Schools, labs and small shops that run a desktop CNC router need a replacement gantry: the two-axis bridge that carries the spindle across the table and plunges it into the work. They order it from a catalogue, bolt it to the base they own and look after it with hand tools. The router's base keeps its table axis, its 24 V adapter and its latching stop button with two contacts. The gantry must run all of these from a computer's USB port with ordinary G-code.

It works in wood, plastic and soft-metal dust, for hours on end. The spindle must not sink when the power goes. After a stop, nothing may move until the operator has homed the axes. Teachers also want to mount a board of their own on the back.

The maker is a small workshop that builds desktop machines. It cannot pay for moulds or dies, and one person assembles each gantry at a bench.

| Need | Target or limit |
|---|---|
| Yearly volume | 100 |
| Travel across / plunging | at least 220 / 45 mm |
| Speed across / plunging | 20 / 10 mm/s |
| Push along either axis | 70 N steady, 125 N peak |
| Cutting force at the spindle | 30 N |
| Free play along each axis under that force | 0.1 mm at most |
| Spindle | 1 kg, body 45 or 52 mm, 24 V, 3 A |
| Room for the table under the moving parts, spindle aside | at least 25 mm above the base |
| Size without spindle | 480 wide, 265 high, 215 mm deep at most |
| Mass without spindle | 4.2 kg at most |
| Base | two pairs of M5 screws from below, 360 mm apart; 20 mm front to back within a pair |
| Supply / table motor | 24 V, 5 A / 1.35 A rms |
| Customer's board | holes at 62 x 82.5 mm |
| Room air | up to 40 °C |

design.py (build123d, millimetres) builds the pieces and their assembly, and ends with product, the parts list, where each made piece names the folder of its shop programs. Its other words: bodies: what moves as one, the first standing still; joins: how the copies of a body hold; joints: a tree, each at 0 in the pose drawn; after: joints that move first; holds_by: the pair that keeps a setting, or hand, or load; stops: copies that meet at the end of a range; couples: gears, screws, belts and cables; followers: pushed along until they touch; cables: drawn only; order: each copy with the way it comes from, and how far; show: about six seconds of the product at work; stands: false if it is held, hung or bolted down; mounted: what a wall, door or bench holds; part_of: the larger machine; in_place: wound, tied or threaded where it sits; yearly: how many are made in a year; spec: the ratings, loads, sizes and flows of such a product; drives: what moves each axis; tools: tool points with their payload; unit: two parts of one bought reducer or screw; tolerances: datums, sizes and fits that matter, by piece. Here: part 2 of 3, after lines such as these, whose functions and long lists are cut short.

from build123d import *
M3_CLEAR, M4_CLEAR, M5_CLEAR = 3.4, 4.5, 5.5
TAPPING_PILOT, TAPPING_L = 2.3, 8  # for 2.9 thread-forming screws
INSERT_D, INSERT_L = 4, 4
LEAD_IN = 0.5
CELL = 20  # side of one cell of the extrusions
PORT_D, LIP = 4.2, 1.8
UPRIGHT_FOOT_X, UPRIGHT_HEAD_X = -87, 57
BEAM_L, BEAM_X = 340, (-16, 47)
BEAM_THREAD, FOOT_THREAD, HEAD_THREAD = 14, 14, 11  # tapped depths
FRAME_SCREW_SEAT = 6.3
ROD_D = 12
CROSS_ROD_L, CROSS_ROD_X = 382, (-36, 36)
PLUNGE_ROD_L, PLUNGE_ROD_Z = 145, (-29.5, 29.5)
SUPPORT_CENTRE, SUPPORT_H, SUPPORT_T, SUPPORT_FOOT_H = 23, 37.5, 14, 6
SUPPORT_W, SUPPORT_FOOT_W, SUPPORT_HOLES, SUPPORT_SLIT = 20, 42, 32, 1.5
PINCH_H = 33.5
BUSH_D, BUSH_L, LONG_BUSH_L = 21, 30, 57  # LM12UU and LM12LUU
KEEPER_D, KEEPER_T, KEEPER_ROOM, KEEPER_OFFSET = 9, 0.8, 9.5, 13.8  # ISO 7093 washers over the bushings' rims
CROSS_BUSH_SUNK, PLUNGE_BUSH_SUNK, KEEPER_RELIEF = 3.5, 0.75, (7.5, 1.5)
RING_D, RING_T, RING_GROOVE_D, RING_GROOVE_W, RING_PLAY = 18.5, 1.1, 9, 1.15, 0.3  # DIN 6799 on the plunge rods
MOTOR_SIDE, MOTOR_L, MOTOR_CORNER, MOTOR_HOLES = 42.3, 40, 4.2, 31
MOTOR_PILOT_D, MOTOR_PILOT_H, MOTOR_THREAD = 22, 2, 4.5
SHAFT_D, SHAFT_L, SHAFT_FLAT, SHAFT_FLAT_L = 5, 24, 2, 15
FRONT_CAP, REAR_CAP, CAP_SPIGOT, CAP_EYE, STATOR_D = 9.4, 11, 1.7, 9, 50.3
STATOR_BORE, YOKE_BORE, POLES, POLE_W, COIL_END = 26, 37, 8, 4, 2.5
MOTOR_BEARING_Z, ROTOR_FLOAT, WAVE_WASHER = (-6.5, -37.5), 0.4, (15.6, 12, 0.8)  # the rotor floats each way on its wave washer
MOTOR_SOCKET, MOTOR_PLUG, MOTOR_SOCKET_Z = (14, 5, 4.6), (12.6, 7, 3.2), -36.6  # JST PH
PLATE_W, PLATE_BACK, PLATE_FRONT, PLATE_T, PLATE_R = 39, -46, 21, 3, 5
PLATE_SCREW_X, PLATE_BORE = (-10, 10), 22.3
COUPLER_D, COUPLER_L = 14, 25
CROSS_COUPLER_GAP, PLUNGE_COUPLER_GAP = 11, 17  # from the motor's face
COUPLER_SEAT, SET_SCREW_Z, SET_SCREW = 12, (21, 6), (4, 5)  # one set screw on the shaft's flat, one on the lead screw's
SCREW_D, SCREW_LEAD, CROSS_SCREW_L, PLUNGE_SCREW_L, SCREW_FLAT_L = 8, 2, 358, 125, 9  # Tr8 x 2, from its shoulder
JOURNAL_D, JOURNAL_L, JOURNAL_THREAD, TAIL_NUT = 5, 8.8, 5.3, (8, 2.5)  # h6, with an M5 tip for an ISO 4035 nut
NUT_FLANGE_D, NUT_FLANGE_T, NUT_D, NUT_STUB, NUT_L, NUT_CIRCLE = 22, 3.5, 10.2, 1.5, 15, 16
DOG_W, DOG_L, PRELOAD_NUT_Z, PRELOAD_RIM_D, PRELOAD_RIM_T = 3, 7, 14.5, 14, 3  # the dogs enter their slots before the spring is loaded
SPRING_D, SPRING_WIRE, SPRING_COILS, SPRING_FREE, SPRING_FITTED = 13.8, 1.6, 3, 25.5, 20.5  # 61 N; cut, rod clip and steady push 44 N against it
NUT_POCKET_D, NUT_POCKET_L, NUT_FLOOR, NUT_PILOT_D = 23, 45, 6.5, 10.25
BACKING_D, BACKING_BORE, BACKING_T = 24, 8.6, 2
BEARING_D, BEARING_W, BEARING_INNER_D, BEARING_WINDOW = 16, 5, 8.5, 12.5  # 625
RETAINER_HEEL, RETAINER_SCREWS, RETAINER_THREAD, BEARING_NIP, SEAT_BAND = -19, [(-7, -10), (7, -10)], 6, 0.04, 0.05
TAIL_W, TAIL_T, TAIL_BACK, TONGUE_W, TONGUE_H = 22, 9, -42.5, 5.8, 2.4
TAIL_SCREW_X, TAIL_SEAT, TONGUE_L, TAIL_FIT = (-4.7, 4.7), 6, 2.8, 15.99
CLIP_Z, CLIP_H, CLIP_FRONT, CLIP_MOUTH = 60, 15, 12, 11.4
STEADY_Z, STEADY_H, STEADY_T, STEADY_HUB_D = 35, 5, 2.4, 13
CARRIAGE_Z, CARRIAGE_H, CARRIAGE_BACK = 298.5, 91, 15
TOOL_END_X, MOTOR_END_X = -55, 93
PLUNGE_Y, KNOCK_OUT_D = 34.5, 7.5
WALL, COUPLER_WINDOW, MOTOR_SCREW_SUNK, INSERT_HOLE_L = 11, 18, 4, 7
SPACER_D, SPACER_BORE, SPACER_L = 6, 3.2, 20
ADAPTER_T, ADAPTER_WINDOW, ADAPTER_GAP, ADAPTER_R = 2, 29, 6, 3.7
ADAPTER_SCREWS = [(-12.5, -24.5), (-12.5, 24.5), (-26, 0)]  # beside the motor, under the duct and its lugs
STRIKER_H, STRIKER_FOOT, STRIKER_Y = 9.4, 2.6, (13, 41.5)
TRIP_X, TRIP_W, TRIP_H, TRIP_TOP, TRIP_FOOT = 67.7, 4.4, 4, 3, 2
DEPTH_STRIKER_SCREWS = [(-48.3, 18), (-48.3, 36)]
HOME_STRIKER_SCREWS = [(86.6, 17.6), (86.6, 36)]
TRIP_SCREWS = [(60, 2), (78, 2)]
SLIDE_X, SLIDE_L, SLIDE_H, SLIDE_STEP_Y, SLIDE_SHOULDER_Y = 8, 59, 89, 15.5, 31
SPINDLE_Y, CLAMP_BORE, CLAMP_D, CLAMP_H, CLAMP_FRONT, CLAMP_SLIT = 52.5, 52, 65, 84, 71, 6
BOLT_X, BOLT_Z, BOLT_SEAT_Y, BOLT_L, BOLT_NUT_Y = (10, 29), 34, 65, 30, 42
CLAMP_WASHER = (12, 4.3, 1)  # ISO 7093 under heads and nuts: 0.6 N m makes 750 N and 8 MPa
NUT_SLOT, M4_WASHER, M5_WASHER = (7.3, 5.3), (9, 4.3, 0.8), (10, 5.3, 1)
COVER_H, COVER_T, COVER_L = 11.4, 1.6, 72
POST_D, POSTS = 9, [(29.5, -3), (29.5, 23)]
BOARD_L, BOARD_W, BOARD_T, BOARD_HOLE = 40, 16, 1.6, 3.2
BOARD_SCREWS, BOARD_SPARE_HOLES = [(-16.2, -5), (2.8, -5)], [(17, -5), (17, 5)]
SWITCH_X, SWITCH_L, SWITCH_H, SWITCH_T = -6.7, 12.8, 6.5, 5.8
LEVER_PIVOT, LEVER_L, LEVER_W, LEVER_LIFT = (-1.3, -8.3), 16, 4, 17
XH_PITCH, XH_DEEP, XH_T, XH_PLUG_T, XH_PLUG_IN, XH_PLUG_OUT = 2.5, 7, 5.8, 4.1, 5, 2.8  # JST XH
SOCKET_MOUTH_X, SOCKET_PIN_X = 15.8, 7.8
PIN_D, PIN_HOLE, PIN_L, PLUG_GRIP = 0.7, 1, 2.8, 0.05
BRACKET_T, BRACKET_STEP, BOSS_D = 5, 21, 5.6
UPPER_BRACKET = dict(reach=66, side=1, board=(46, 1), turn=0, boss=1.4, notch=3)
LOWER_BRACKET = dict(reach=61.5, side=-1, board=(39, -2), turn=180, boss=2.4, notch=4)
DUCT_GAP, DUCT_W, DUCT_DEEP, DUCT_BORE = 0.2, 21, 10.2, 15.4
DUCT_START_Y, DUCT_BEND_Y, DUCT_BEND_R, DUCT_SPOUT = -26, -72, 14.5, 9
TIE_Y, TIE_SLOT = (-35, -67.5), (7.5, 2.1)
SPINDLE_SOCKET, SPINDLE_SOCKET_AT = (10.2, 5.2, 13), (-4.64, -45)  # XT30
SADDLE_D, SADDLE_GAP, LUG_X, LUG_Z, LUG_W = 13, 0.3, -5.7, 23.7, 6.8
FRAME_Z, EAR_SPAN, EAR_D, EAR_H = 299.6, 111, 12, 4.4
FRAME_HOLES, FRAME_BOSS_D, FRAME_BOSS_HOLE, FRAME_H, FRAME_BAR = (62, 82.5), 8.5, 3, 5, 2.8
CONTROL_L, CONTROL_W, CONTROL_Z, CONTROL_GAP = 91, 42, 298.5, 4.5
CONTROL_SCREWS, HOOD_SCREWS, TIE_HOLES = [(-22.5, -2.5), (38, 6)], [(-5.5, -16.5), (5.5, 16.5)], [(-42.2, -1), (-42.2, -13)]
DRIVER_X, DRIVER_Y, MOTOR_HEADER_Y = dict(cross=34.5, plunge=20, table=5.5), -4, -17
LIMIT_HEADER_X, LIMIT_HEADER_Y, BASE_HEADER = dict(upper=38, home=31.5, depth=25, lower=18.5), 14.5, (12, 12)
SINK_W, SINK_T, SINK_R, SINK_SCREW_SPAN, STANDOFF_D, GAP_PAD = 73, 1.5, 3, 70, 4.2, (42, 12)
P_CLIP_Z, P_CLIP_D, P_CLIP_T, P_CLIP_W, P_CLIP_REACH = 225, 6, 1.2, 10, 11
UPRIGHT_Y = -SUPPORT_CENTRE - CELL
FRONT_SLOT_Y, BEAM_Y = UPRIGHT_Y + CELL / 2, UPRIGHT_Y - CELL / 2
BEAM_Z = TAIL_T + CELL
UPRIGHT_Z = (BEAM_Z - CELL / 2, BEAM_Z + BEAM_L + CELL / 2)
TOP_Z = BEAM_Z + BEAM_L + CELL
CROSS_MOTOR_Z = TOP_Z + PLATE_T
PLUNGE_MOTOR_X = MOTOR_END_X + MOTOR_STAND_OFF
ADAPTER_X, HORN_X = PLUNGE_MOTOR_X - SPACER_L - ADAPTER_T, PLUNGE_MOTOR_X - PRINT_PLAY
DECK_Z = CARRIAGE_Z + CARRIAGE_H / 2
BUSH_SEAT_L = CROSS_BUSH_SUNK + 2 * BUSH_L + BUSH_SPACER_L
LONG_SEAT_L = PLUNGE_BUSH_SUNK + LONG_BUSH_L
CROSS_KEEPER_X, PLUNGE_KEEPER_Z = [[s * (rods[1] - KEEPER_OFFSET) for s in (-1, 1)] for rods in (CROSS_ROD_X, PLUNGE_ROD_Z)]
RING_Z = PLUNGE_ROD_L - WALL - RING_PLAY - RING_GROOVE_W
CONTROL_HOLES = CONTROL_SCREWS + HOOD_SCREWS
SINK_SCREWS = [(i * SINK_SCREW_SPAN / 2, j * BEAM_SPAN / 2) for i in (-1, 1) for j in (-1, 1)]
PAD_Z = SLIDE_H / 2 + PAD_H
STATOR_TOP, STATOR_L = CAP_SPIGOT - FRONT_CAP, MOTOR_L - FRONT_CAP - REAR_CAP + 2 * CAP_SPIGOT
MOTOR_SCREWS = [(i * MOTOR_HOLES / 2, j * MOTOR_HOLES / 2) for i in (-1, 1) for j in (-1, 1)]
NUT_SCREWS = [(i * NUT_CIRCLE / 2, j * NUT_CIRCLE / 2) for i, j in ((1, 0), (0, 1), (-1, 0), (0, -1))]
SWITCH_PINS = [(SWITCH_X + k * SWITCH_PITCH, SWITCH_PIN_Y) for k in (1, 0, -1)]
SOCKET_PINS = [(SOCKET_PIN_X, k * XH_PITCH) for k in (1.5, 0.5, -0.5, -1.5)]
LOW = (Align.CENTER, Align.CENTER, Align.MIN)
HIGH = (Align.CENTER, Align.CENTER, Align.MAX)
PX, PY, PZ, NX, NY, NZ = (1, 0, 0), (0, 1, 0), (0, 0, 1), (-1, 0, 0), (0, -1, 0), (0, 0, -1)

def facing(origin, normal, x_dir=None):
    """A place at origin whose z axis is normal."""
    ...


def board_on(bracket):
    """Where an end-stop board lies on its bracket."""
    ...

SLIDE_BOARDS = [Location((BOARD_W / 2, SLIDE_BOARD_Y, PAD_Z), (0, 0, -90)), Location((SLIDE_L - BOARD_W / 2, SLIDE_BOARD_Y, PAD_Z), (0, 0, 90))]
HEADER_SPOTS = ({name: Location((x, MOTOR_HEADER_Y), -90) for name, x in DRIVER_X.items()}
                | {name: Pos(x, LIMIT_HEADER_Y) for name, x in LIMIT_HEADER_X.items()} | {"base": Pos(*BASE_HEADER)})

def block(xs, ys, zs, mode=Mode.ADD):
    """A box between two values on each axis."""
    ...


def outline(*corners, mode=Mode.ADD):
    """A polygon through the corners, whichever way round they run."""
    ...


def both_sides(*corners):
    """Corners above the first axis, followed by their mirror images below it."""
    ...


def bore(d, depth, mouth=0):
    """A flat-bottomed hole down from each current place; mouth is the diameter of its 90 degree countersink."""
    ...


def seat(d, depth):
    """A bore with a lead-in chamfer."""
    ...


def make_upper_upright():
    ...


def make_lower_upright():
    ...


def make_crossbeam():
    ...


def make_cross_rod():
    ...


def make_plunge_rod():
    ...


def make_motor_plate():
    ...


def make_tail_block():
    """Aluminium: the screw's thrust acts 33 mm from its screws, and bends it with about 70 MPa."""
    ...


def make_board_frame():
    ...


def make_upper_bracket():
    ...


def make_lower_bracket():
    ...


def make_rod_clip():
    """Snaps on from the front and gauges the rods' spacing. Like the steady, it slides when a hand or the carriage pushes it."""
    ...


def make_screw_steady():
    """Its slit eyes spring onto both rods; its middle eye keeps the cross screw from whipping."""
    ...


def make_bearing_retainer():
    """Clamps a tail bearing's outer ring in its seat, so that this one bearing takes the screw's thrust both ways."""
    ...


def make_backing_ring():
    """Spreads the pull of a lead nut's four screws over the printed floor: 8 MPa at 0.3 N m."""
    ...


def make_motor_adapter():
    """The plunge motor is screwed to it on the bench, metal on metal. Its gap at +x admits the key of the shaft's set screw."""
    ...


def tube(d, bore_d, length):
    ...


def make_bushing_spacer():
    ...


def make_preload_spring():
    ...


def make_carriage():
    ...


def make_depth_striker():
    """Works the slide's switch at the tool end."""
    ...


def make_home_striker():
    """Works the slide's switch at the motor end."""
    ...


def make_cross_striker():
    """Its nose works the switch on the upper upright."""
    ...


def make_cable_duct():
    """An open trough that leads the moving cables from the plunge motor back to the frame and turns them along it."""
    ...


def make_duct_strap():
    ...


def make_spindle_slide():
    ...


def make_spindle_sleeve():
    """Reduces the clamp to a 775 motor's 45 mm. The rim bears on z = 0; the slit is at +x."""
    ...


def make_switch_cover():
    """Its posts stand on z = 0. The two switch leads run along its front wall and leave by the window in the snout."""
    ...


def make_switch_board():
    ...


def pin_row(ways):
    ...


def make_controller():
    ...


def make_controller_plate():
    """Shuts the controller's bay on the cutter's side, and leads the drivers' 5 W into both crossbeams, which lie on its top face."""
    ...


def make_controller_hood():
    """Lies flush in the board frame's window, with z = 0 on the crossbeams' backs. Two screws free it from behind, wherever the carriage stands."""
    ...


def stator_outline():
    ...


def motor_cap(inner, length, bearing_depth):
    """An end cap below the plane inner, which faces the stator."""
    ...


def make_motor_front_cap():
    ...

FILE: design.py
def make_motor_rear_cap():
    blank = motor_cap(Plane.XY.offset(REAR_CAP - MOTOR_L), REAR_CAP, REAR_CAP - MOTOR_L - MOTOR_BEARING_Z[1] + WAVE_WASHER[2])
    with BuildPart() as cap:
        add(blank)
        with Locations((0, (MOTOR_SOCKET[1] - MOTOR_SIDE) / 2, MOTOR_SOCKET_Z)):
            Box(*MOTOR_SOCKET, mode=Mode.SUBTRACT)
        with Locations(*MOTOR_SCREWS):
            bore(3, MOTOR_L)
    return cap.part


def make_motor_stator():
    lamination = stator_outline()
    with BuildPart() as stator:
        with BuildSketch(Plane.XY.offset(STATOR_TOP)):
            add(lamination)
            Circle(YOKE_BORE / 2, mode=Mode.SUBTRACT)
            with PolarLocations((YOKE_BORE + STATOR_BORE) / 4, POLES):
                Rectangle((YOKE_BORE - STATOR_BORE) / 2 + 1, POLE_W)
            with PolarLocations(STATOR_BORE / 2, POLES):
                Rectangle(2.4, 2 * POLE_W)
            Circle(STATOR_BORE / 2, mode=Mode.SUBTRACT)
        extrude(amount=-STATOR_L)
    return stator.part


def make_motor_winding():
    """Eight coils and the ring of wire that links them."""
    r = (YOKE_BORE + STATOR_BORE) / 4 + 0.3
    with BuildPart() as winding:
        with Locations((0, 0, STATOR_TOP - STATOR_L - COIL_END + 0.5)):
            Cylinder(r + 0.5, 1, align=LOW)
            Hole(r - 0.5)
        with Locations((0, 0, STATOR_TOP - STATOR_L / 2)):
            with PolarLocations(r, POLES):
                Box(3.2, POLE_W + 2 * COIL_END, STATOR_L + 2 * COIL_END)
                Box(3.2, POLE_W, STATOR_L, mode=Mode.SUBTRACT)
    return winding.part


def make_motor_rotor():
    """Shaft with its flat at +x, two pole cups and the magnet between them."""
    middle = STATOR_TOP - STATOR_L / 2
    with BuildPart() as rotor:
        with Locations((0, 0, SHAFT_L)):
            Cylinder(SHAFT_D / 2, SHAFT_L + MOTOR_L - 1, align=HIGH)
        chamfer(rotor.edges().filter_by(GeomType.CIRCLE), 0.3)
        block((SHAFT_FLAT, SHAFT_D), (-SHAFT_D, SHAFT_D), (SHAFT_L - SHAFT_FLAT_L, SHAFT_L), Mode.SUBTRACT)
        with Locations((0, 0, middle)):
            Cylinder(STATOR_BORE / 2 - 2, 2)
            with Locations((0, 0, -6), (0, 0, 6)):
                Cylinder(STATOR_BORE / 2 - 0.1, 10)
    return rotor.part


def make_motor_bearing():
    return tube(BEARING_D, SHAFT_D + 0.04, BEARING_W)


def make_motor_socket():
    with BuildPart() as socket:
        with Locations((0, (MOTOR_SOCKET[1] - MOTOR_SIDE) / 2, MOTOR_SOCKET_Z)):
            Box(*MOTOR_SOCKET)
            with Locations((0, -2, 0)):
                Box(*MOTOR_PLUG, mode=Mode.SUBTRACT)
                Box(4, MOTOR_PLUG[1], MOTOR_SOCKET[2] / 2, align=LOW, mode=Mode.SUBTRACT)
    return socket.part


def make_motor_plug():
    with BuildPart() as plug:
        with Locations((0, (MOTOR_SOCKET[1] - MOTOR_SIDE) / 2 - 2, MOTOR_SOCKET_Z)):
            Box(MOTOR_PLUG[0], MOTOR_PLUG[1], MOTOR_PLUG[2] + PLUG_GRIP)
            Box(3.8, MOTOR_PLUG[1], MOTOR_SOCKET[2] / 2 - 0.1, align=LOW)  # key
    return plug.part


# ---------------------------------------------------------------- bought: screws and nuts of the drives, supports, bushings, bearings

def make_rod_support():
    """SK12. Foot on z = 0, bore along y."""
    with BuildPart() as support:
        Box(SUPPORT_FOOT_W, SUPPORT_T, SUPPORT_FOOT_H, align=LOW)
        Box(SUPPORT_W, SUPPORT_T, SUPPORT_H, align=LOW)
        with Locations(*[facing((0, s * SUPPORT_T / 2, SUPPORT_CENTRE), (0, s, 0)) for s in (-1, 1)]):
            seat(ROD_D, SUPPORT_T)
        with Locations(*[(s * SUPPORT_HOLES / 2, 0, SUPPORT_FOOT_H) for s in (-1, 1)]):
            bore(M5_CLEAR, SUPPORT_FOOT_H)
        with Locations(facing((SUPPORT_W / 2, 0, PINCH_H), PX)):
            bore(4, SUPPORT_W)
            bore(M4_CLEAR, SUPPORT_W / 2)
        with Locations((0, 0, SUPPORT_CENTRE)):
            Box(SUPPORT_SLIT, SUPPORT_T, SUPPORT_H, align=LOW, mode=Mode.SUBTRACT)
    return support.part


def make_coupler():
    """The lead screw enters at z = 0, the motor's shaft from above. It carries torque only."""
    with BuildPart() as coupler:
        Cylinder(COUPLER_D / 2, COUPLER_L, align=LOW)
        chamfer(coupler.edges().filter_by(GeomType.CIRCLE), LEAD_IN)
        with Locations((0, 0, COUPLER_L)):
            seat(SHAFT_D, COUPLER_L)
        with Locations(facing((0, 0, 0), NZ)):
            seat(SCREW_D, COUPLER_SEAT)
        with Locations(*[facing((COUPLER_D / 2, 0, z), PX) for z in SET_SCREW_Z]):
            bore(SET_SCREW[0], COUPLER_D / 2)
    return coupler.part


def lead_screw(length):
    """Its shoulder is z = 0, with the journal below; the motor's end has a flat at +x."""
    with BuildPart() as screw:
        Cylinder(SCREW_D / 2, length, align=LOW)
        Cylinder(JOURNAL_D / 2, JOURNAL_L, align=HIGH)
        rims = screw.edges().filter_by(GeomType.CIRCLE).sort_by(Axis.Z)
        chamfer([rims[0], rims[-1]], LEAD_IN)
        block((SHAFT_FLAT, SCREW_D), (-SCREW_D, SCREW_D), (length - SCREW_FLAT_L, length), Mode.SUBTRACT)
    return screw.part


def make_lead_nut():
    """The flange bears on z = 0."""
    with BuildPart() as nut:
        Cylinder(NUT_FLANGE_D / 2, NUT_FLANGE_T, align=LOW)
        with Locations((0, 0, NUT_L - NUT_STUB)):
            Cylinder(NUT_D / 2, NUT_L, align=HIGH)
            Box(NUT_FLANGE_D, DOG_W, DOG_L, align=HIGH, mode=Mode.SUBTRACT)
        chamfer(nut.edges().filter_by(Axis.X).group_by(Axis.Z)[-1], LEAD_IN)
        Hole(SCREW_D / 2)
        with Locations(*NUT_SCREWS):
            Hole(1.5)
    return nut.part


def make_preload_nut():
    """In the lead nut's coordinates: its two dogs slide in that nut's slots, and the spring bears under its rim."""
    rim = NUT_FLANGE_T + SPRING_FITTED
    with BuildPart() as nut:
        with Locations((0, 0, PRELOAD_NUT_Z)):
            Cylinder(NUT_D / 2, DOG_L, align=HIGH)
            Box(NUT_FLANGE_D, DOG_W - 0.1, DOG_L, align=HIGH, mode=Mode.INTERSECT)
            Cylinder(NUT_D / 2, rim - PRELOAD_NUT_Z, align=LOW)
        with Locations((0, 0, rim)):
            Cylinder(PRELOAD_RIM_D / 2, PRELOAD_RIM_T, align=LOW)
            Hole(SCREW_D / 2)
    return nut.part


def ball_bushing(length, ring_span):
    with BuildPart() as bush:
        Cylinder(BUSH_D / 2, length, align=LOW)
        chamfer(bush.edges().filter_by(GeomType.CIRCLE), 0.4)
        with Locations(*[(0, 0, (length + s * (ring_span - 1.3)) / 2) for s in (-1, 1)]):
            Cylinder(BUSH_D, 1.3, mode=Mode.SUBTRACT)
            Cylinder(BUSH_D / 2 - 0.5, 1.3)
        with Locations(facing((0, 0, 0), NZ), (0, 0, length)):
            bore(BUSH_D - 3.6, 0.6)  # the wipers lie inside the sleeve
        Hole(ROD_D / 2 + 0.02)
    return bush.part


# ---------------------------------------------------------------- bought: switches, connectors and cable fittings

def bent_pins(pins, height, way, length):
    """Right-angled solder pins: down through the board, and level along way into their part."""
    for x, y in pins:
        with Locations((x, y, BOARD_T - PIN_L)):
            Box(PIN_D, PIN_D, PIN_L + height + PIN_D / 2, align=LOW)
        with Locations(facing((x, y, BOARD_T + height), way)):
            Box(PIN_D, PIN_D, length, align=LOW)


def make_switch_case():
    """In the end-stop board's coordinates."""
    edge = -BOARD_W / 2
    with BuildPart() as case:
        block((SWITCH_X - SWITCH_L / 2, SWITCH_X + SWITCH_L / 2), (edge, edge + SWITCH_H), (BOARD_T, BOARD_T + SWITCH_T))
        with Locations((*LEVER_PIVOT, BOARD_T + SWITCH_T / 2)):
            Cylinder(0.9, SWITCH_T)
            Cylinder(0.95, LEVER_W + 0.2, mode=Mode.SUBTRACT)
            Cylinder(0.43, SWITCH_T, mode=Mode.SUBTRACT)
        bent_pins(SWITCH_PINS, SWITCH_T / 2, NY, 2)
    return case.part


def make_switch_lever():
    with BuildPart() as lever:
        with Locations(Location((*LEVER_PIVOT, BOARD_T + SWITCH_T / 2), (0, 0, LEVER_LIFT))):
            Cylinder(0.4, SWITCH_T)
            Box(LEVER_L, 0.3, LEVER_W, align=(Align.MAX, Align.CENTER, Align.CENTER))
    return lever.part


def xh_shroud(ways):
    """The shell of an XH socket down from the current place, with two key slots."""
    Box(XH_T, (ways + 1) * XH_PITCH, XH_DEEP, align=HIGH)
    Box(XH_PLUG_T, ways * XH_PITCH + 0.8, XH_PLUG_IN, align=HIGH, mode=Mode.SUBTRACT)
    with Locations(*[(-XH_T / 2, s * (ways - 1) * XH_PITCH / 2) for s in (-1, 1)]):
        Box(2, 1.2, XH_PLUG_IN - 1, align=HIGH, mode=Mode.SUBTRACT)


SOCKET_MOUTH = facing((SOCKET_MOUTH_X, 0, BOARD_T + XH_T / 2), PX, NZ)


def make_switch_socket():
    with BuildPart() as socket:
        with Locations(SOCKET_MOUTH):
            xh_shroud(4)
        bent_pins(SOCKET_PINS, XH_T / 2, PX, 2)
    return socket.part


def xh_header(ways):
    """Upright, with its mouth on z = 0."""
    with BuildPart() as header:
        xh_shroud(ways)
        with Locations(*[(x, y, -XH_DEEP) for x, y in pin_row(ways)]):
            Box(PIN_D, PIN_D, PIN_L, align=HIGH)
    return header.part


def xh_plug(ways):
    """As it sits in a socket whose mouth is z = 0."""
    with BuildPart() as plug:
        with Locations((0, 0, XH_PLUG_OUT)):
            Box(XH_PLUG_T + PLUG_GRIP, ways * XH_PITCH + 0.8, XH_PLUG_IN + XH_PLUG_OUT, align=HIGH)
            Box(XH_PLUG_T, (ways + 1) * XH_PITCH, 1, align=HIGH)
        with Locations(*[(-XH_PLUG_T / 2, s * (ways - 1) * XH_PITCH / 2) for s in (-1, 1)]):
            Box(1.4, 1, XH_PLUG_IN - 1.2, align=HIGH)
    return plug.part


def make_spindle_socket():
    """XT30, with its mouth on z = 0."""
    width, height, length = SPINDLE_SOCKET
    with BuildPart() as socket:
        with BuildSketch():
            SlotOverall(width, height)
        extrude(amount=-length)
        with GridLocations(width - height, 0, 2, 1):
            bore(2, length / 2)
    return socket.part


def make_gap_pad():
    """As fitted, squeezed by a tenth."""
    with BuildPart() as pad:
        Box(*GAP_PAD, CONTROL_GAP, align=HIGH)
    return pad.part


def make_cable_tie():
    """In the duct's section: through both slots, round the trough's floor and over the leads."""
    inner_w, back, front = DUCT_BORE - 2 * TIE_SLOT[1] - 0.2, -DUCT_GAP - DUCT_DEEP, -4.6
    with BuildPart() as tie:
        with BuildSketch(Plane.XZ):
            with Locations(((back + front) / 2, 0)):
                RectangleRounded(front - back + 2, inner_w + 2, 2)
                RectangleRounded(front - back, inner_w, 1, mode=Mode.SUBTRACT)
        extrude(amount=1.25, both=True)
        block((front, front + 3.6), (-2.3, 2.3), (-2.5, 2.5))
    return tie.part


def make_p_clip():
    """The screw stands on the z axis; the loop lies at +x and runs along y."""
    r = P_CLIP_D / 2 + P_CLIP_T
    with BuildPart() as clip:
        with BuildSketch(Plane.XZ):
            outline((-P_CLIP_W / 2, 0), (P_CLIP_REACH, 0), (P_CLIP_REACH, 2 * P_CLIP_T), (-P_CLIP_W / 2, 2 * P_CLIP_T))
            with Locations((P_CLIP_REACH, r)):
                Circle(r)
                Circle(P_CLIP_D / 2, mode=Mode.SUBTRACT)
        extrude(amount=P_CLIP_W / 2, both=True)
        Hole(2.2)
    return clip.part


# ---------------------------------------------------------------- bought: fasteners

def hex_socket(top, key, depth):
    with BuildSketch(Plane.XY.offset(top)) as hexagon:
        RegularPolygon(key / 2, 6, major_radius=False)
    extrude(hexagon.sketch, amount=-depth, mode=Mode.SUBTRACT)


def cap_screw(d, length):
    """ISO 4762."""
    head, key = {3: (5.5, 2.5), 4: (7, 3), 5: (8.5, 4)}[d]
    with BuildPart() as screw:
        Cylinder(d / 2, length, align=HIGH)
        Cylinder(head / 2, d, align=LOW)
        rims = screw.edges().filter_by(GeomType.CIRCLE).sort_by(Axis.Z)
        chamfer([rims[0], rims[-1]], d / 10)
        hex_socket(d, key, 0.55 * d)
    return screw.part


def domed_head(d, height):
    with BuildSketch(Plane.XZ) as half:
        with BuildLine():
            Polyline((0.3 * d, height), (0, height), (0, 0), (d / 2, 0), (d / 2, height / 4))
            RadiusArc((0.3 * d, height), (d / 2, height / 4), d / 2)
        make_face()
    revolve(half.sketch, Axis.Z)


def button_screw(d, length):
    """ISO 7380."""
    with BuildPart() as screw:
        Cylinder(d / 2, length, align=HIGH)
        chamfer(screw.edges().sort_by(Axis.Z)[0], d / 10)
        domed_head(1.9 * d, 0.55 * d)
        hex_socket(0.55 * d, {3: 2, 4: 2.5, 5: 3}[d], 0.33 * d)
    return screw.part


def countersunk_screw(d, length):
    """ISO 10642."""
    with BuildPart() as screw:
        Cylinder(d / 2, length, align=HIGH)
        chamfer(screw.edges().sort_by(Axis.Z)[0], d / 10)
        Cone(d / 2, 1.12 * d, 0.62 * d, align=HIGH)
        hex_socket(0, {3: 2, 5: 3}[d], 0.44 * d)
    return screw.part


def tapping_screw(length):
    """2.9 mm, pan head with a cross recess."""
    with BuildPart() as screw:
        Cylinder(1.45, length - 2.3, align=HIGH)
        with Locations((0, 0, -length)):
            Cone(0.3, 1.45, 2.3, align=LOW)
        domed_head(5.5, 2.4)
        with Locations(Pos(0, 0, 2.4), Pos(0, 0, 2.4) * Rot(0, 0, 90)):
            Box(2.8, 0.7, 1.3, align=HIGH, mode=Mode.SUBTRACT)
    return screw.part


def set_screw(d, length):
    """ISO 4026."""
    with BuildPart() as screw:
        Cylinder(d / 2, length, align=HIGH)
        chamfer(screw.edges().sort_by(Axis.Z)[0], d / 8)
        hex_socket(0, d / 2, 0.4 * length)
    return screw.part


def make_clamp_nut():
    """ISO 10511 M4, with a nylon insert."""
    with BuildPart() as nut:
        with BuildSketch():
            RegularPolygon(3.5, 6, major_radius=False)
        extrude(amount=3.2)
        Cylinder(3.3, 5, align=LOW)
        fillet(nut.edges().sort_by(Axis.Z)[-1], 0.5)
        Hole(2)
    return nut.part


def make_tail_nut():
    """ISO 4035 M5."""
    with BuildPart() as nut:
        with BuildSketch():
            RegularPolygon(TAIL_NUT[0] / 2, 6, major_radius=False)
        extrude(amount=TAIL_NUT[1])
        Hole(JOURNAL_D / 2)
    return nut.part


def make_rod_ring():
    """DIN 6799, open towards -x."""
    with BuildPart() as ring:
        with BuildSketch():
            Circle(RING_D / 2)
            Circle(RING_GROOVE_D / 2, mode=Mode.SUBTRACT)
            outline(*both_sides((-RING_D / 2, 3.8), (0, 3.8)), mode=Mode.SUBTRACT)
        extrude(amount=RING_T)
    return ring.part


def make_insert():
    with BuildPart() as insert:
        Cylinder(INSERT_D / 2, INSERT_L, align=HIGH)
        Hole(1.5)
    return insert.part


def make_hammer_nut():
    """Slot 6, M5. Its shoulders lie on z = 0 and the slot runs along x."""
    with BuildPart() as nut:
        with BuildSketch(Plane.YZ):
            outline((-5, 0), (-5, -2.1), (-4, -3.1), (4, -3.1), (5, -2.1), (5, 0), (2.9, 0), (2.9, 1.3), (-2.9, 1.3), (-2.9, 0))
        extrude(amount=2.9, both=True)
        Hole(2.5)
    return nut.part


def slot_nut(d):
    """Slot 5, with a sprung ball. Its shoulders lie on z = 0 and the slot runs along x."""
    with BuildPart() as nut:
        with BuildSketch(Plane.YZ.offset(-4)):
            outline((-4, 0), (-4, -2.4), (-2.7, -3.7), (2.7, -3.7), (4, -2.4), (4, 0), (2.4, 0), (2.4, 0.8), (-2.4, 0.8), (-2.4, 0))
        extrude(amount=11.5)
        with Locations((5.9, 0, -3.5)):
            Sphere(1)
        Hole(d / 2)
    return nut.part


# ---------------------------------------------------------------- where the groups lie

CARRIAGE_AT = Pos(0, 0, CARRIAGE_Z)
DECK_AT = Pos(0, 0, DECK_Z)
SLIDE_AT = Pos(SLIDE_X, PLUNGE_Y, CARRIAGE_Z)
DUCT_AT = Pos(PLUNGE_MOTOR_X, PLUNGE_Y, CARRIAGE_Z)
CONTROL_AT = facing((sum(BEAM_X) / 2, BEAM_Y + CELL / 2 - CONTROL_GAP, CONTROL_Z), NY, PZ)
SINK_AT = CONTROL_AT * Pos(0, 0, -CONTROL_GAP - SINK_T)
HOOD_AT = CONTROL_AT * Pos(0, 0, CELL - CONTROL_GAP)
P_CLIP_AT = facing((BEAM_X[1] + CELL / 2, BEAM_Y, P_CLIP_Z), PX, PZ)


def on_plunge_axis(x, z=0):
    return facing((x, PLUNGE_Y, CARRIAGE_Z + z), PX, PY)


# in each pair the cross axis comes first, then the plunge axis
SHAFTS = [facing((0, 0, CROSS_MOTOR_Z), NZ, PY), DUCT_AT * facing((0, 0, 0), NX, PY)]
MOTORS = [SHAFTS[0] * Rot(0, 0, 90), SHAFTS[1] * Rot(0, 0, -90)]
COUPLERS = [shaft * Pos(0, 0, gap + COUPLER_L) * Rot(180, 0, 0) for shaft, gap in zip(SHAFTS, (CROSS_COUPLER_GAP, PLUNGE_COUPLER_GAP))]
NUTS = [Pos(0, 0, DECK_Z - NUT_POCKET_L), on_plunge_axis(SLIDE_X + SLIDE_L - NUT_POCKET_L)]
TAILS = [Pos(0, 0, TAIL_T), on_plunge_axis(TOOL_END_X + WALL) * Rot(0, 0, -90)]
SHOULDERS = [tail * Pos(0, 0, BEARING_NIP) * Rot(0, 0, 90) for tail in TAILS]
ADAPTER_AT = on_plunge_axis(ADAPTER_X)

SUPPORTS = [facing((x, -SUPPORT_CENTRE, z), PY, outward) for z in UPRIGHT_Z for x, outward in zip(CROSS_ROD_X, (NX, PX))]
SUPPORT_FEET = [support * Pos(s * SUPPORT_HOLES / 2, 0, 0) for support in SUPPORTS for s in (-1, 1)]
TAIL_FEET = [facing((x, FRONT_SLOT_Y, TAIL_T), NZ, PX) for x in TAIL_SCREW_X]
PLATE_FEET = [Pos(x, FRONT_SLOT_Y, TOP_Z) for x in PLATE_SCREW_X]
EARS = [facing((x, BEAM_Y - CELL / 2, FRAME_Z + s * EAR_SPAN / 2), NY, NZ) for x in BEAM_X for s in (-1, 1)]
BRACKETS = [facing((UPRIGHT_HEAD_X, UPRIGHT_Y, z), PX, PY) for z in UPRIGHT_Z]
BOARDS = dict(lower=BRACKETS[0] * board_on(LOWER_BRACKET), upper=BRACKETS[1] * board_on(UPPER_BRACKET),
              depth=SLIDE_AT * SLIDE_BOARDS[0], home=SLIDE_AT * SLIDE_BOARDS[1])
HEADERS = {name: CONTROL_AT * spot * Pos(0, 0, BOARD_T + XH_DEEP) for name, spot in HEADER_SPOTS.items()}
SPINDLE_MOUTH = DUCT_AT * facing((*SPINDLE_SOCKET_AT, 0), PY, PZ)
STRIKER_SCREWS = [(x, y, STRIKER_FOOT) for x, y in DEPTH_STRIKER_SCREWS + HOME_STRIKER_SCREWS] + [(x, y, TRIP_FOOT) for x, y in TRIP_SCREWS]
KEEPERS = ([DECK_AT * Pos(x, 0, -CROSS_BUSH_SUNK) for x in CROSS_KEEPER_X]
           + [on_plunge_axis(SLIDE_X + SLIDE_L - PLUNGE_BUSH_SUNK, z) for z in PLUNGE_KEEPER_Z])
BOLT_SEATS = [SLIDE_AT * facing((x, BOLT_SEAT_Y, BOLT_Z), PY) for x in BOLT_X]
NUT_SEATS = [SLIDE_AT * facing((x, BOLT_NUT_Y, BOLT_Z), NY, PZ) for x in BOLT_X]


if __name__ == "__main__":
    crossbeam, rod_support, cross_rod, plunge_rod = make_crossbeam(), make_rod_support(), make_cross_rod(), make_plunge_rod()
    coupler, retainer, backing_ring, preload_spring = make_coupler(), make_bearing_retainer(), make_backing_ring(), make_preload_spring()
    front_cap, rear_cap, stator, winding = make_motor_front_cap(), make_motor_rear_cap(), make_motor_stator(), make_motor_winding()
    rotor, motor_bearing, motor_socket, motor_plug = make_motor_rotor(), make_motor_bearing(), make_motor_socket(), make_motor_plug()
    lead_nut, preload_nut, bushing, long_bushing = make_lead_nut(), make_preload_nut(), ball_bushing(BUSH_L, 23), ball_bushing(LONG_BUSH_L, 46)
    outer_ring, inner_ring = tube(BEARING_D, BEARING_INNER_D + 0.1, BEARING_W), tube(BEARING_INNER_D, JOURNAL_D, BEARING_W)
    switch_board, switch_case, switch_lever, switch_socket = make_switch_board(), make_switch_case(), make_switch_lever(), make_switch_socket()
    motor_header, limit_header, four_way_plug, three_way_plug = xh_header(4), xh_header(3), xh_plug(4), xh_plug(3)
    cable_tie, standoff, insert, rod_ring = make_cable_tie(), tube(STANDOFF_D, 3, SINK_T + CONTROL_GAP), make_insert(), make_rod_ring()
    flat_screw, tail_nut, motor_spacer, wave_washer = set_screw(*SET_SCREW), make_tail_nut(), tube(SPACER_D, SPACER_BORE, SPACER_L), tube(*WAVE_WASHER)
    keeper, clamp_washer, m5_washer = tube(KEEPER_D, 3.2, KEEPER_T), tube(*CLAMP_WASHER), tube(*M5_WASHER)
    hammer_nut, slot_nut_m5, slot_nut_m3, clamp_nut = make_hammer_nut(), slot_nut(5), slot_nut(3), make_clamp_nut()
    frame_screw, support_screw, tail_screw, pinch_screw = cap_screw(5, 25), cap_screw(5, 12), cap_screw(5, 8), cap_screw(4, 20)

    clamp_bolt, nut_screw, spacer_screw = cap_screw(4, BOLT_L), cap_screw(3, 12), cap_screw(3, 25)
    plate_screw, ear_screw, short_screw, retainer_screw = button_screw(5, 8), button_screw(5, 10), button_screw(3, 6), button_screw(3, 8)
    bracket_screw, striker_screw, cover_screw, hood_screw = countersunk_screw(5, 12), countersunk_screw(3, 8), countersunk_screw(3, 16), countersunk_screw(3, 25)
    bushing_spacer, board_screw, strap_screw = make_bushing_spacer(), tapping_screw(TAPPING_L), tapping_screw(13)

    assembly = Compound(children=[
        Pos(0, UPRIGHT_Y, UPRIGHT_Z[0]) * make_lower_upright(),  # Lower upright-1
        Pos(0, UPRIGHT_Y, UPRIGHT_Z[1]) * make_upper_upright(),  # Upper upright-1
        *[Pos(x, BEAM_Y, BEAM_Z) * crossbeam for x in BEAM_X],  # Crossbeam
        *[facing((x, BEAM_Y, z + s * (CELL / 2 - FRAME_SCREW_SEAT)), (0, 0, s)) * frame_screw for z, s in zip(UPRIGHT_Z, (-1, 1)) for x in BEAM_X],  # Frame screw
        *[place * rod_support for place in SUPPORTS],  # Rod support
        *[place * Pos(0, 0, SUPPORT_FOOT_H) * m5_washer for place in SUPPORT_FEET],  # Support washer
        *[place * Pos(0, 0, SUPPORT_FOOT_H + M5_WASHER[2]) * support_screw for place in SUPPORT_FEET],  # Support screw
        *[place * facing((SUPPORT_W / 2, 0, PINCH_H), PX) * pinch_screw for place in SUPPORTS],  # Pinch screw
        *[place * Pos(0, 0, -LIP) * hammer_nut for place in SUPPORT_FEET + TAIL_FEET + PLATE_FEET],  # Hammer nut
        *[Pos(x, 0, TAIL_T) * cross_rod for x in CROSS_ROD_X],  # Cross rod
        Pos(0, 0, TOP_Z) * make_motor_plate(),  # Motor plate-1
        *[place * Pos(0, 0, PLATE_T) * plate_screw for place in PLATE_FEET],  # Plate screw
        *[SHAFTS[0] * Pos(x, y, PLATE_T) * short_screw for x, y in MOTOR_SCREWS],  # Motor screw
        Pos(0, 0, 0) * make_tail_block(),  # Tail block-1
        *[place * Pos(0, 0, TAIL_T - TAIL_SEAT) * tail_screw for place in TAIL_FEET],  # Tail screw
        facing((sum(BEAM_X) / 2, BEAM_Y - CELL / 2, FRAME_Z), NY, PX) * make_board_frame(),  # Board frame-1
        *[place * Pos(0, 0, EAR_H) * ear_screw for place in EARS],  # Ear screw
        *[place * Pos(0, 0, -LIP) * slot_nut_m5 for place in EARS],  # Ear nut
        BRACKETS[0] * make_lower_bracket(),  # Lower bracket-1
        BRACKETS[1] * make_upper_bracket(),  # Upper bracket-1
        *[place * Pos(s * CELL / 2, 0, BRACKET_T - 0.05) * bracket_screw for place in BRACKETS for s in (-1, 1)],  # Bracket screw
        Pos(0, 0, CLIP_Z) * make_rod_clip(),  # Rod clip-1
        Pos(0, 0, STEADY_Z) * make_screw_steady(),  # Screw steady-1

        *[place * front_cap for place in MOTORS],  # Motor front cap
        *[place * rear_cap for place in MOTORS],  # Motor rear cap
        *[place * stator for place in MOTORS],  # Motor stator
        *[place * winding for place in MOTORS],  # Motor winding
        *[place * Pos(0, 0, z) * motor_bearing for place in MOTORS for z in MOTOR_BEARING_Z],  # Motor bearing
        *[place * Pos(0, 0, MOTOR_BEARING_Z[1] - WAVE_WASHER[2]) * wave_washer for place in MOTORS],  # Motor wave washer
        *[place * motor_socket for place in MOTORS],  # Motor socket
        *[place * motor_plug for place in MOTORS],  # Motor plug
        *[place * rotor for place in SHAFTS],  # Motor rotor
        *[place * coupler for place in COUPLERS],  # Coupler
        SHOULDERS[0] * lead_screw(CROSS_SCREW_L),  # Cross screw-1
        SHOULDERS[1] * lead_screw(PLUNGE_SCREW_L),  # Plunge screw-1
        *[place * lead_nut for place in NUTS],  # Lead nut
        *[place * preload_nut for place in NUTS],  # Preload nut
        *[place * Pos(0, 0, NUT_FLANGE_T) * preload_spring for place in NUTS],  # Preload spring
        *[place * Pos(0, 0, -NUT_FLOOR - BACKING_T) * backing_ring for place in NUTS],  # Backing ring
        *[place * facing((x, y, -NUT_FLOOR - BACKING_T), NZ) * nut_screw for place in NUTS for x, y in NUT_SCREWS],  # Flange screw
        *[place * Pos(0, 0, -BEARING_W) * outer_ring for place in SHOULDERS],  # Tail bearing outer ring
        *[place * Pos(0, 0, -BEARING_W) * inner_ring for place in SHOULDERS],  # Tail bearing inner ring
        *[place * facing((0, 0, -BEARING_W), NZ) * tail_nut for place in SHOULDERS],  # Tail nut
        *[place * retainer for place in TAILS],  # Bearing retainer
        *[place * Pos(x, y, PLATE_T) * retainer_screw for place in TAILS for x, y in RETAINER_SCREWS],  # Retainer screw
        *[place * facing((COUPLER_D / 2, 0, SET_SCREW_Z[0]), PX) * flat_screw for place in COUPLERS],  # Shaft set screw
        *[place * facing((COUPLER_D / 2, 0, SET_SCREW_Z[1]), PX) * flat_screw for place in COUPLERS],  # Coupler set screw

        CARRIAGE_AT * make_carriage(),  # Carriage-1
        *[DECK_AT * Pos(x, 0, -depth) * bushing for depth in (BUSH_SEAT_L, CROSS_BUSH_SUNK + BUSH_L) for x in CROSS_ROD_X],  # Cross bushing
        *[DECK_AT * Pos(x, 0, BUSH_L - BUSH_SEAT_L) * bushing_spacer for x in CROSS_ROD_X],  # Bushing spacer
        *[on_plunge_axis(MOTOR_END_X - PLUNGE_ROD_L, z) * plunge_rod for z in PLUNGE_ROD_Z],  # Plunge rod
        *[on_plunge_axis(MOTOR_END_X - PLUNGE_ROD_L + RING_Z, z) * rod_ring for z in PLUNGE_ROD_Z],  # Rod ring
        *[place * keeper for place in KEEPERS],  # Keeper washer
        *[place * Pos(0, 0, KEEPER_T) * board_screw for place in KEEPERS],  # Keeper screw
        *[SHAFTS[1] * Pos(x, y, 0) * motor_spacer for x, y in MOTOR_SCREWS],  # Motor spacer
        ADAPTER_AT * make_motor_adapter(),  # Motor adapter-1
        *[SHAFTS[1] * Pos(x, y, SPACER_L + ADAPTER_T) * spacer_screw for x, y in MOTOR_SCREWS],  # Spacer screw
        *[ADAPTER_AT * Pos(x, y, ADAPTER_T) * short_screw for x, y in ADAPTER_SCREWS],  # Adapter screw
        DECK_AT * make_depth_striker(),  # Depth striker-1
        DECK_AT * make_home_striker(),  # Home striker-1
        DECK_AT * make_cross_striker(),  # Cross striker-1
        *[DECK_AT * Pos(x, y, z - 0.04) * striker_screw for x, y, z in STRIKER_SCREWS],  # Striker screw
        *[DECK_AT * Pos(x, y, 0) * insert for x, y, _ in STRIKER_SCREWS],  # Insert
        DUCT_AT * make_cable_duct(),  # Cable duct-1
        DUCT_AT * make_duct_strap(),  # Duct strap-1
        *[DUCT_AT * facing((LUG_X, (SADDLE_D - MOTOR_HOLES) / 2, s * LUG_Z), PY) * strap_screw for s in (-1, 1)],  # Strap screw
        *[DUCT_AT * Pos(0, y, 0) * cable_tie for y in TIE_Y],  # Cable tie

        SLIDE_AT * make_spindle_slide(),  # Spindle slide-1
        *[on_plunge_axis(SLIDE_X + SLIDE_L - LONG_SEAT_L, z) * long_bushing for z in PLUNGE_ROD_Z],  # Plunge bushing
        SLIDE_AT * facing((SLIDE_L, SPINDLE_Y, 0), PX, PZ) * make_spindle_sleeve(),  # Spindle sleeve-1
        *[place * clamp_washer for place in BOLT_SEATS + [nut * Pos(0, 0, -CLAMP_WASHER[2]) for nut in NUT_SEATS]],  # Clamp washer
        *[place * Pos(0, 0, CLAMP_WASHER[2]) * clamp_bolt for place in BOLT_SEATS],  # Clamp bolt
        *[place * clamp_nut for place in NUT_SEATS],  # Clamp nut
        SLIDE_AT * Pos(0, 0, PAD_Z) * make_switch_cover(),  # Switch cover-1
        *[SLIDE_AT * Pos(x, y, PAD_Z + COVER_H - 0.04) * cover_screw for x, y in POSTS],  # Cover screw
        *[SLIDE_AT * Pos(x, y, PAD_Z) * insert for x, y in POSTS],  # Insert
        *[TAILS[1] * Pos(x, y, 0) * insert for x, y in RETAINER_SCREWS],  # Insert
        *[ADAPTER_AT * Pos(x, y, 0) * insert for x, y in ADAPTER_SCREWS],  # Insert

        *[place * switch_board for place in BOARDS.values()],  # Switch board
        *[place * switch_case for place in BOARDS.values()],  # Limit switch
        *[place * switch_lever for place in BOARDS.values()],  # Switch lever
        *[place * switch_socket for place in BOARDS.values()],  # Switch socket
        *[place * SOCKET_MOUTH * four_way_plug for place in BOARDS.values()],  # Four way plug
        *[place * Pos(x, y, BOARD_T) * board_screw for place in BOARDS.values() for x, y in BOARD_SCREWS],  # Board screw
        CONTROL_AT * make_controller(),  # Controller-1
        SINK_AT * make_controller_plate(),  # Controller plate-1
        *[SINK_AT * Pos(x, y, 0) * standoff for x, y in CONTROL_HOLES],  # Standoff
        CONTROL_AT * Pos(DRIVER_X["plunge"], DRIVER_Y, 0) * make_gap_pad(),  # Gap pad-1
        *[CONTROL_AT * Pos(x, y, BOARD_T) * short_screw for x, y in CONTROL_SCREWS],  # Controller screw
        *[SINK_AT * facing((x, y, 0), NZ) * short_screw for x, y in SINK_SCREWS],  # Slot screw
        *[SINK_AT * facing((x, y, SINK_T + LIP), NZ, PX) * slot_nut_m3 for x, y in SINK_SCREWS],  # Slot nut
        HOOD_AT * make_controller_hood(),  # Controller hood-1
        *[HOOD_AT * Pos(x, y, FRAME_H - 0.04) * hood_screw for x, y in HOOD_SCREWS],  # Hood screw
        *[HEADERS[name] * motor_header for name in DRIVER_X],  # Motor header
        *[HEADERS[name] * four_way_plug for name in ("cross", "plunge")],  # Four way plug
        *[HEADERS[name] * limit_header for name in LIMIT_HEADER_X],  # Limit header
        *[HEADERS[name] * three_way_plug for name in LIMIT_HEADER_X],  # Three way plug
        HEADERS["base"] * xh_header(5),  # Base header-1
        SPINDLE_MOUTH * make_spindle_socket(),  # Spindle socket-1
        P_CLIP_AT * make_p_clip(),  # Cable clip-1
        P_CLIP_AT * Pos(0, 0, 2 * P_CLIP_T) * tube(*M4_WASHER),  # Washer-1
        P_CLIP_AT * Pos(0, 0, 2 * P_CLIP_T + M4_WASHER[2]) * button_screw(4, 8),  # Clip screw-1
        P_CLIP_AT * Pos(0, 0, -LIP) * slot_nut(4),  # Clip nut-1
    ])


# ---------------------------------------------------------------- the product

def copies(piece, first, last=None):
    """Names of the copies 1 to first, or first to last."""
    return [f"{piece}-{n}" for n in (range(first, last + 1) if last else range(1, first + 1))]


def made(folder, material, finish, **more):
    return {"folder": folder, "material": material, "finish": finish, **more}


def bought(name, material, finish, grams, **more):
    return {"bought": name, "material": material, "finish": finish, "grams": grams, **more}


def plated(name):
    return {"bought": name, "finish": "zinc steel"}


def thread(d, start, end, male=False, pitch=None):
    return {"male": male, "d": d, "pitch": pitch or {3: 0.5, 4: 0.7, 5: 0.8}[d], "from": list(start), "to": list(end)}


def put(names, way, travel):
    return {"put": [names] if isinstance(names, str) else names, "from": way, "travel": travel}


def point(place, *local):
    return [round(v, 2) for v in (place * Pos(*local)).position]


def direction(place, local):
    return [round(v, 3) for v in (place * Pos(*local)).position - place.position]


def motor_case(n):
    return [f"Motor {part}-{n}" for part in ("front cap", "rear cap", "stator", "winding", "socket", "wave washer")] + copies("Motor bearing", 2 * n - 1, 2 * n)


def nut_set(n):
    return [f"Lead nut-{n}", f"Preload nut-{n}", f"Preload spring-{n}", f"Backing ring-{n}"] + copies("Flange screw", 4 * n - 3, 4 * n)


def turning_parts(n, axis):
    return [f"{axis} screw-1", *[f"{piece}-{n}" for piece in ("Motor rotor", "Coupler", "Tail bearing inner ring", "Tail nut", "Shaft set screw", "Coupler set screw")]]


def fit_coupler(n, way):
    return [put(f"Coupler-{n}", way, 25), put(f"Shaft set screw-{n}", PY, 25)]


def fit_nut(n, way, back):
    return [put(f"Lead nut-{n}", way, 60), put(f"Backing ring-{n}", back, 60), put(copies("Flange screw", 4 * n - 3, 4 * n), back, 60)]


def fit_bearing(n, way):
    return [put([f"Tail bearing outer ring-{n}", f"Tail bearing inner ring-{n}"], way, 20), put(f"Bearing retainer-{n}", way, 20), put(copies("Retainer screw", 2 * n - 1, 2 * n), way, 20)]


def fit_screw(n, axis, way, travel):
    """The preload nut comes on its screw, which presses the spring by 5 mm and is then wound on through the lead nut."""
    return [put(f"Preload spring-{n}", way, 100), {"group": f"screw {n}", "steps": [{"put": [f"{axis} screw-1"]}, put(f"Preload nut-{n}", way, 70)]}, put(f"@screw {n}", way, travel)]


def fit_end_stop(n, board):
    up = direction(board, PZ)
    return [{"group": f"end stop {n}", "steps": [{"put": [f"Switch board-{n}"]}, put([f"Limit switch-{n}", f"Switch lever-{n}"], up, 15), put(f"Switch socket-{n}", up, 15),
                                                  put(f"Four way plug-{n}", direction(board, PX), 15)]},
            put(f"@end stop {n}", up, 20), put(copies("Board screw", 2 * n - 1, 2 * n), up, 20)]


def switch_end(body, name):
    """Where a lead leaves the plug of an end-stop board."""
    mouth = BOARDS[name] * SOCKET_MOUTH
    return [body, point(mouth, 0, 0, XH_PLUG_OUT), direction(mouth, PZ)]


def motor_end(body, motor):
    return [body, point(motor, 0, -MOTOR_SIDE / 2 - 3, MOTOR_SOCKET_Z), direction(motor, NY)]


def header_end(name):
    return ["frame", point(HEADERS[name], 0, 0, XH_PLUG_OUT), NY]


def in_bay(x, y, z, way):
    """A point of a lead over the controller, in that board's coordinates."""
    return ["frame", point(CONTROL_AT, x, y, z), direction(CONTROL_AT, way)]


def round_beam(z, across):
    """From the right crossbeam's outer face round its front, and up into the controller's bay."""
    outer, inner, front, back = BEAM_X[1] + CELL / 2, BEAM_X[1] - CELL / 2, BEAM_Y + CELL / 2, BEAM_Y - CELL / 2
    return [["frame", [outer - 4, front + 4, z], NX], ["frame", [inner + 4, front + 4, z], NX], ["frame", [inner - 4.5 - across, front - 6, z], NY],
            ["frame", [inner - 4.5 - across, back + 1.5, CONTROL_Z - CONTROL_L / 2], PZ]]


def to_limit_header(name, lane):
    """Across the board behind its terminals, and over the processor."""
    return [in_bay(-29 - lane / 4, -6, 15, PY), in_bay(-19, lane, 16, PX), in_bay(9, lane, 16, PX), in_bay(LIMIT_HEADER_X[name] - 4, LIMIT_HEADER_Y - 2.5, 16, (1, 0.6, 0)), header_end(name)]


def loom(across, rise):
    """One of the four moving leads: along the duct (rise takes it over the spindle's socket), out of its spout, round the slack loop, through the clip and into the bay.

    From spout to clip it hangs free, 170 long; either end of the travel takes 162.
    """
    x, spout_y = PLUNGE_MOTOR_X - 6.2, PLUNGE_Y + DUCT_BEND_Y - DUCT_BEND_R + across
    clip_x, _, clip_z = point(P_CLIP_AT, P_CLIP_REACH + across, 0, P_CLIP_D / 2 + P_CLIP_T)
    over_socket = [["carriage", [x + rise, PLUNGE_Y + SPINDLE_SOCKET_AT[1] - along, CARRIAGE_Z + across], NY] for along in (0, SPINDLE_SOCKET[2] - 2) if rise]
    return [*over_socket, *[["carriage", [x, PLUNGE_Y + y, CARRIAGE_Z + across], NY] for y in (TIE_Y[1], DUCT_BEND_Y)],
            ["carriage", [x, spout_y, CARRIAGE_Z + DUCT_BEND_R], PZ], ["carriage", [x, spout_y, CARRIAGE_Z + DUCT_BEND_R + DUCT_SPOUT + 3], PZ],
            ["carriage", [x - 13, spout_y, CARRIAGE_Z + 52], NX], ["carriage", [x - 26, spout_y, CARRIAGE_Z + 34], NZ],
            ["frame", [clip_x + 4, BEAM_Y - 17 + across, clip_z + 14], NZ],
            *[["frame", [clip_x, BEAM_Y + s * P_CLIP_W / 2, clip_z], PY] for s in (-1, 1)], *round_beam(clip_z, across)]


MOTOR = "NEMA 17 stepper motor 42 x 40, D shaft 5, 0.42 N m, 1.7 A, with JST PH socket"
LEAD_SCREW = "lead screw Tr8x2 with machined ends (journal 5 h6, M5 tip, drive flat), with brass anti-backlash nut pair"
SWITCH = "subminiature microswitch with long lever, 13 x 6, 1 A 125 V, right-angle PCB pins"
GREEN, PALE_BLUE, YELLOW, PROFILE = "#527368 plastic", "#81ffff plastic", "#ffd43a plastic", "anodised aluminium"
UPRIGHT_THREADS = [thread(5, (x, s * CELL / 2, 0), (x + depth, s * CELL / 2, 0)) for s in (-1, 1) for x, depth in ((UPRIGHT_HEAD_X, -HEAD_THREAD), (UPRIGHT_FOOT_X, FOOT_THREAD))]
MOTOR_LEAD, SWITCH_LEAD, SPINDLE_LEAD = [{"d": thickness, "finish": "black rubber"} for thickness in (1.4, 1.1, 2.2)]
LEVER_STRIKERS = dict(lower="Carriage-1", upper="Cross striker-1", depth="Depth striker-1", home="Home striker-1")

product = {
    "name": "Two-axis CNC gantry with a printed plunge carriage",
    "yearly": 100,
    "part_of": "desktop CNC router",
    "stands": False,
    "mounted": ["Lower upright-1", "Upper upright-1"],
    "pieces": {
        "Lower upright": made("lower_upright", "aluminium 6063-T6", PROFILE, threads=UPRIGHT_THREADS),
        "Upper upright": made("upper_upright", "aluminium 6063-T6", PROFILE, threads=UPRIGHT_THREADS),
        "Crossbeam": made("crossbeam", "aluminium 6063-T6", PROFILE, threads=[thread(5, (0, 0, 0), (0, 0, BEAM_THREAD)), thread(5, (0, 0, BEAM_L), (0, 0, BEAM_L - BEAM_THREAD))]),
        "Cross rod": made("cross_rod", "hardened shaft steel", "ground steel"),
        "Plunge rod": made("plunge_rod", "hardened shaft steel", "ground steel"),
        "Motor plate": made("motor_plate", "mild steel S235", "zinc steel"),
        "Motor adapter": made("motor_adapter", "aluminium 5052-H32", "aluminium"),
        "Bearing retainer": made("bearing_retainer", "mild steel S235", "zinc steel"),
        "Backing ring": made("backing_ring", "aluminium 5052-H32", "aluminium"),
        "Preload spring": made("preload_spring", "spring steel", "steel"),
        "Tail block": made("tail_block", "aluminium 6061-T6", "#81ffff anodised aluminium",
                           threads=[thread(3, (x, y, TAIL_T), (x, y, TAIL_T - RETAINER_THREAD)) for x, y in RETAINER_SCREWS]),
        "Board frame": made("board_frame", "PETG", PALE_BLUE),
        "Lower bracket": made("lower_bracket", "PETG", PALE_BLUE),
        "Upper bracket": made("upper_bracket", "PETG", PALE_BLUE),
        "Rod clip": made("rod_clip", "PETG", PALE_BLUE),
        "Screw steady": made("screw_steady", "PETG", "#3cff71 plastic"),
        "Carriage": made("carriage", "PETG", GREEN),
        "Bushing spacer": made("bushing_spacer", "PETG", GREEN),
        "Spindle slide": made("spindle_slide", "ABS", GREEN),  # ABS bears the warm spindle
        "Spindle sleeve": made("spindle_sleeve", "ABS", YELLOW),
        "Switch cover": made("switch_cover", "PETG", YELLOW),
        "Depth striker": made("depth_striker", "PETG", YELLOW),
        "Home striker": made("home_striker", "PETG", YELLOW),
        "Cross striker": made("cross_striker", "PETG", YELLOW),
        "Cable duct": made("cable_duct", "PETG", "#66ffc4 plastic"),
        "Duct strap": made("duct_strap", "PETG", "#ffff76 plastic"),
        "Switch board": made("switch_board", "FR4", "#ff3f59 plastic"),
        "Controller": made("controller", "FR4", "green plastic"),
        "Controller plate": made("controller_plate", "aluminium 5052-H32", "aluminium"),
        "Controller hood": made("controller_hood", "PETG", GREEN),

        "Motor front cap": bought(MOTOR, "die-cast aluminium", "aluminium", 27, threads=[thread(3, (x, y, 0), (x, y, -MOTOR_THREAD)) for x, y in MOTOR_SCREWS]),
        "Motor rear cap": bought(MOTOR, "die-cast aluminium", "aluminium", 28),
        "Motor stator": bought(MOTOR, "laminated steel", "black paint", 115),
        "Motor winding": bought(MOTOR, "copper", "copper", 30),
        "Motor rotor": bought(MOTOR, "steel", "ground steel", 70),
        "Motor bearing": bought(MOTOR, "bearing steel", "ground steel", 4.8),
        "Motor socket": bought(MOTOR, "PA6", "white plastic", 0.4),
        "Motor wave washer": bought(MOTOR, "spring steel", "blackened steel", 0.1),
        **{f"{axis} screw": bought(LEAD_SCREW, "stainless steel 304", "rolled steel", grams,
                                   threads=[thread(SCREW_D, (0, 0, 0), (0, 0, length), True, SCREW_LEAD), thread(JOURNAL_D, (0, 0, JOURNAL_THREAD - JOURNAL_L), (0, 0, -JOURNAL_L), True)])
           for axis, length, grams in (("Cross", CROSS_SCREW_L, 114), ("Plunge", PLUNGE_SCREW_L, 41))},
        "Coupler": bought("rigid shaft coupler 5 to 8, 14 x 25, two M4 set screws", "aluminium", "#2f74ff anodised aluminium", 8,
                          threads=[thread(4, (COUPLER_D / 2, 0, z), (d / 2, 0, z)) for z, d in zip(SET_SCREW_Z, (SHAFT_D, SCREW_D))]),
        "Rod support": bought("shaft support SK12", "aluminium", "aluminium", 27, threads=[thread(4, (-SUPPORT_SLIT / 2, 0, PINCH_H), (-SUPPORT_W / 2, 0, PINCH_H))]),
        "Motor spacer": bought("aluminium round spacer M3 x 20, plain, outside 6", "aluminium", "aluminium", 1.09),
        "Lead nut": bought(LEAD_SCREW, "brass", "brass", 12, threads=[thread(SCREW_D, (0, 0, -NUT_STUB), (0, 0, NUT_L - NUT_STUB), pitch=SCREW_LEAD),
                                                                    *[thread(3, (x, y, 0), (x, y, NUT_FLANGE_T)) for x, y in NUT_SCREWS]]),
        "Preload nut": bought(LEAD_SCREW, "brass", "brass", 5,
                              threads=[thread(SCREW_D, (0, 0, PRELOAD_NUT_Z), (0, 0, NUT_FLANGE_T + SPRING_FITTED + PRELOAD_RIM_T), pitch=SCREW_LEAD)]),
        "Cross bushing": bought("linear ball bush 12 x 21 x 30, standard, 410 N", "bearing steel", "ground steel", 32),
        "Plunge bushing": bought("linear ball bush 12 x 21 x 57, long, 657 N", "bearing steel", "ground steel", 80),
        "Tail bearing outer ring": {"bought": "BEARING 625"},
        "Tail bearing inner ring": {"bought": "BEARING 625"},
        "Limit switch": bought(SWITCH, "PBT", "black plastic", 0.6),
        "Switch lever": bought(SWITCH, "stainless steel 301", "stainless steel", 0.15),
        "Switch socket": bought("JST XH socket, 4 ways, side entry, 3 A", "PA6", "white plastic", 0.5),
        "Motor header": bought("JST XH header, 4 ways, top entry, 3 A", "PA6", "white plastic", 0.4),
        "Limit header": bought("JST XH header, 3 ways, top entry, 3 A", "PA6", "white plastic", 0.3),
        "Base header": bought("JST XH header, 5 ways, top entry, 3 A", "PA6", "white plastic", 0.5),
        "Spindle socket": bought("XT30 in-line socket, 2 ways, 15 A", "PA6", "black plastic", 1),
        "Gap pad": bought("thermal pad 42 x 12 x 5, 6 W/m K, adhesive on one face", "silicone", "grey rubber", 7.5),
        "Four way plug": bought("JST XH crimp plug, 4 ways, 3 A", "PA6", "white plastic", 0.4),
        "Three way plug": bought("JST XH crimp plug, 3 ways, 3 A", "PA6", "white plastic", 0.3),
        "Motor plug": bought("JST PH crimp plug, 6 ways, 2 A", "PA6", "white plastic", 0.3),
        "Cable tie": bought("cable tie 2.5 x 100, nylon, 80 N", "pa66", "natural white nylon", 0.3, flexible=True),
        "Cable clip": bought("nylon P-clip 6 mm, 10 wide, M4, black", "PA6", "black plastic", 0.7, flexible=True),  # squeezes the four moving leads, a stack 5.8 by 5.6
        "Keeper washer": bought("large or penny washer ISO7093 M3, 9 x 0.8, zinc steel", "mild steel", "zinc steel", 0.35),
        "Clamp washer": bought("large or penny washer ISO7093 M4, 12 x 1, zinc steel", "mild steel", "zinc steel", 0.77),
        "Clip nut": bought("T-slot nut for profile, slot 5, M4, drop-in with ball, steel", "mild steel", "zinc steel", 2.4, threads=[thread(4, (0, 0, 0.8), (0, 0, -3.7))]),
        "Hammer nut": bought("hammer nut for profile 20, slot 6, M5, steel", "mild steel", "zinc steel", 1, threads=[thread(5, (0, 0, 1.3), (0, 0, -3.1))]),
        "Ear nut": bought("T-slot nut for profile, slot 5, M5, drop-in with ball, steel", "mild steel", "zinc steel", 2.2, threads=[thread(5, (0, 0, 0.8), (0, 0, -3.7))]),
        "Slot nut": bought("T-slot nut for profile, slot 5, M3, drop-in with ball, steel", "mild steel", "zinc steel", 2.6, threads=[thread(3, (0, 0, 0.8), (0, 0, -3.7))]),
        # Set, flange, retainer, motor, adapter and spacer screws and the lead screws' tips have a dry locking patch
        "Frame screw": plated("ISO4762 M5x25"),
        "Support screw": plated("ISO4762 M5x12"),
        "Tail screw": plated("ISO4762 M5x8"),
        "Pinch screw": plated("ISO4762 M4x20"),
        "Clamp bolt": plated("ISO4762 M4x30"),
        "Flange screw": plated("ISO4762 M3x12"),
        "Spacer screw": plated("ISO4762 M3x25"),
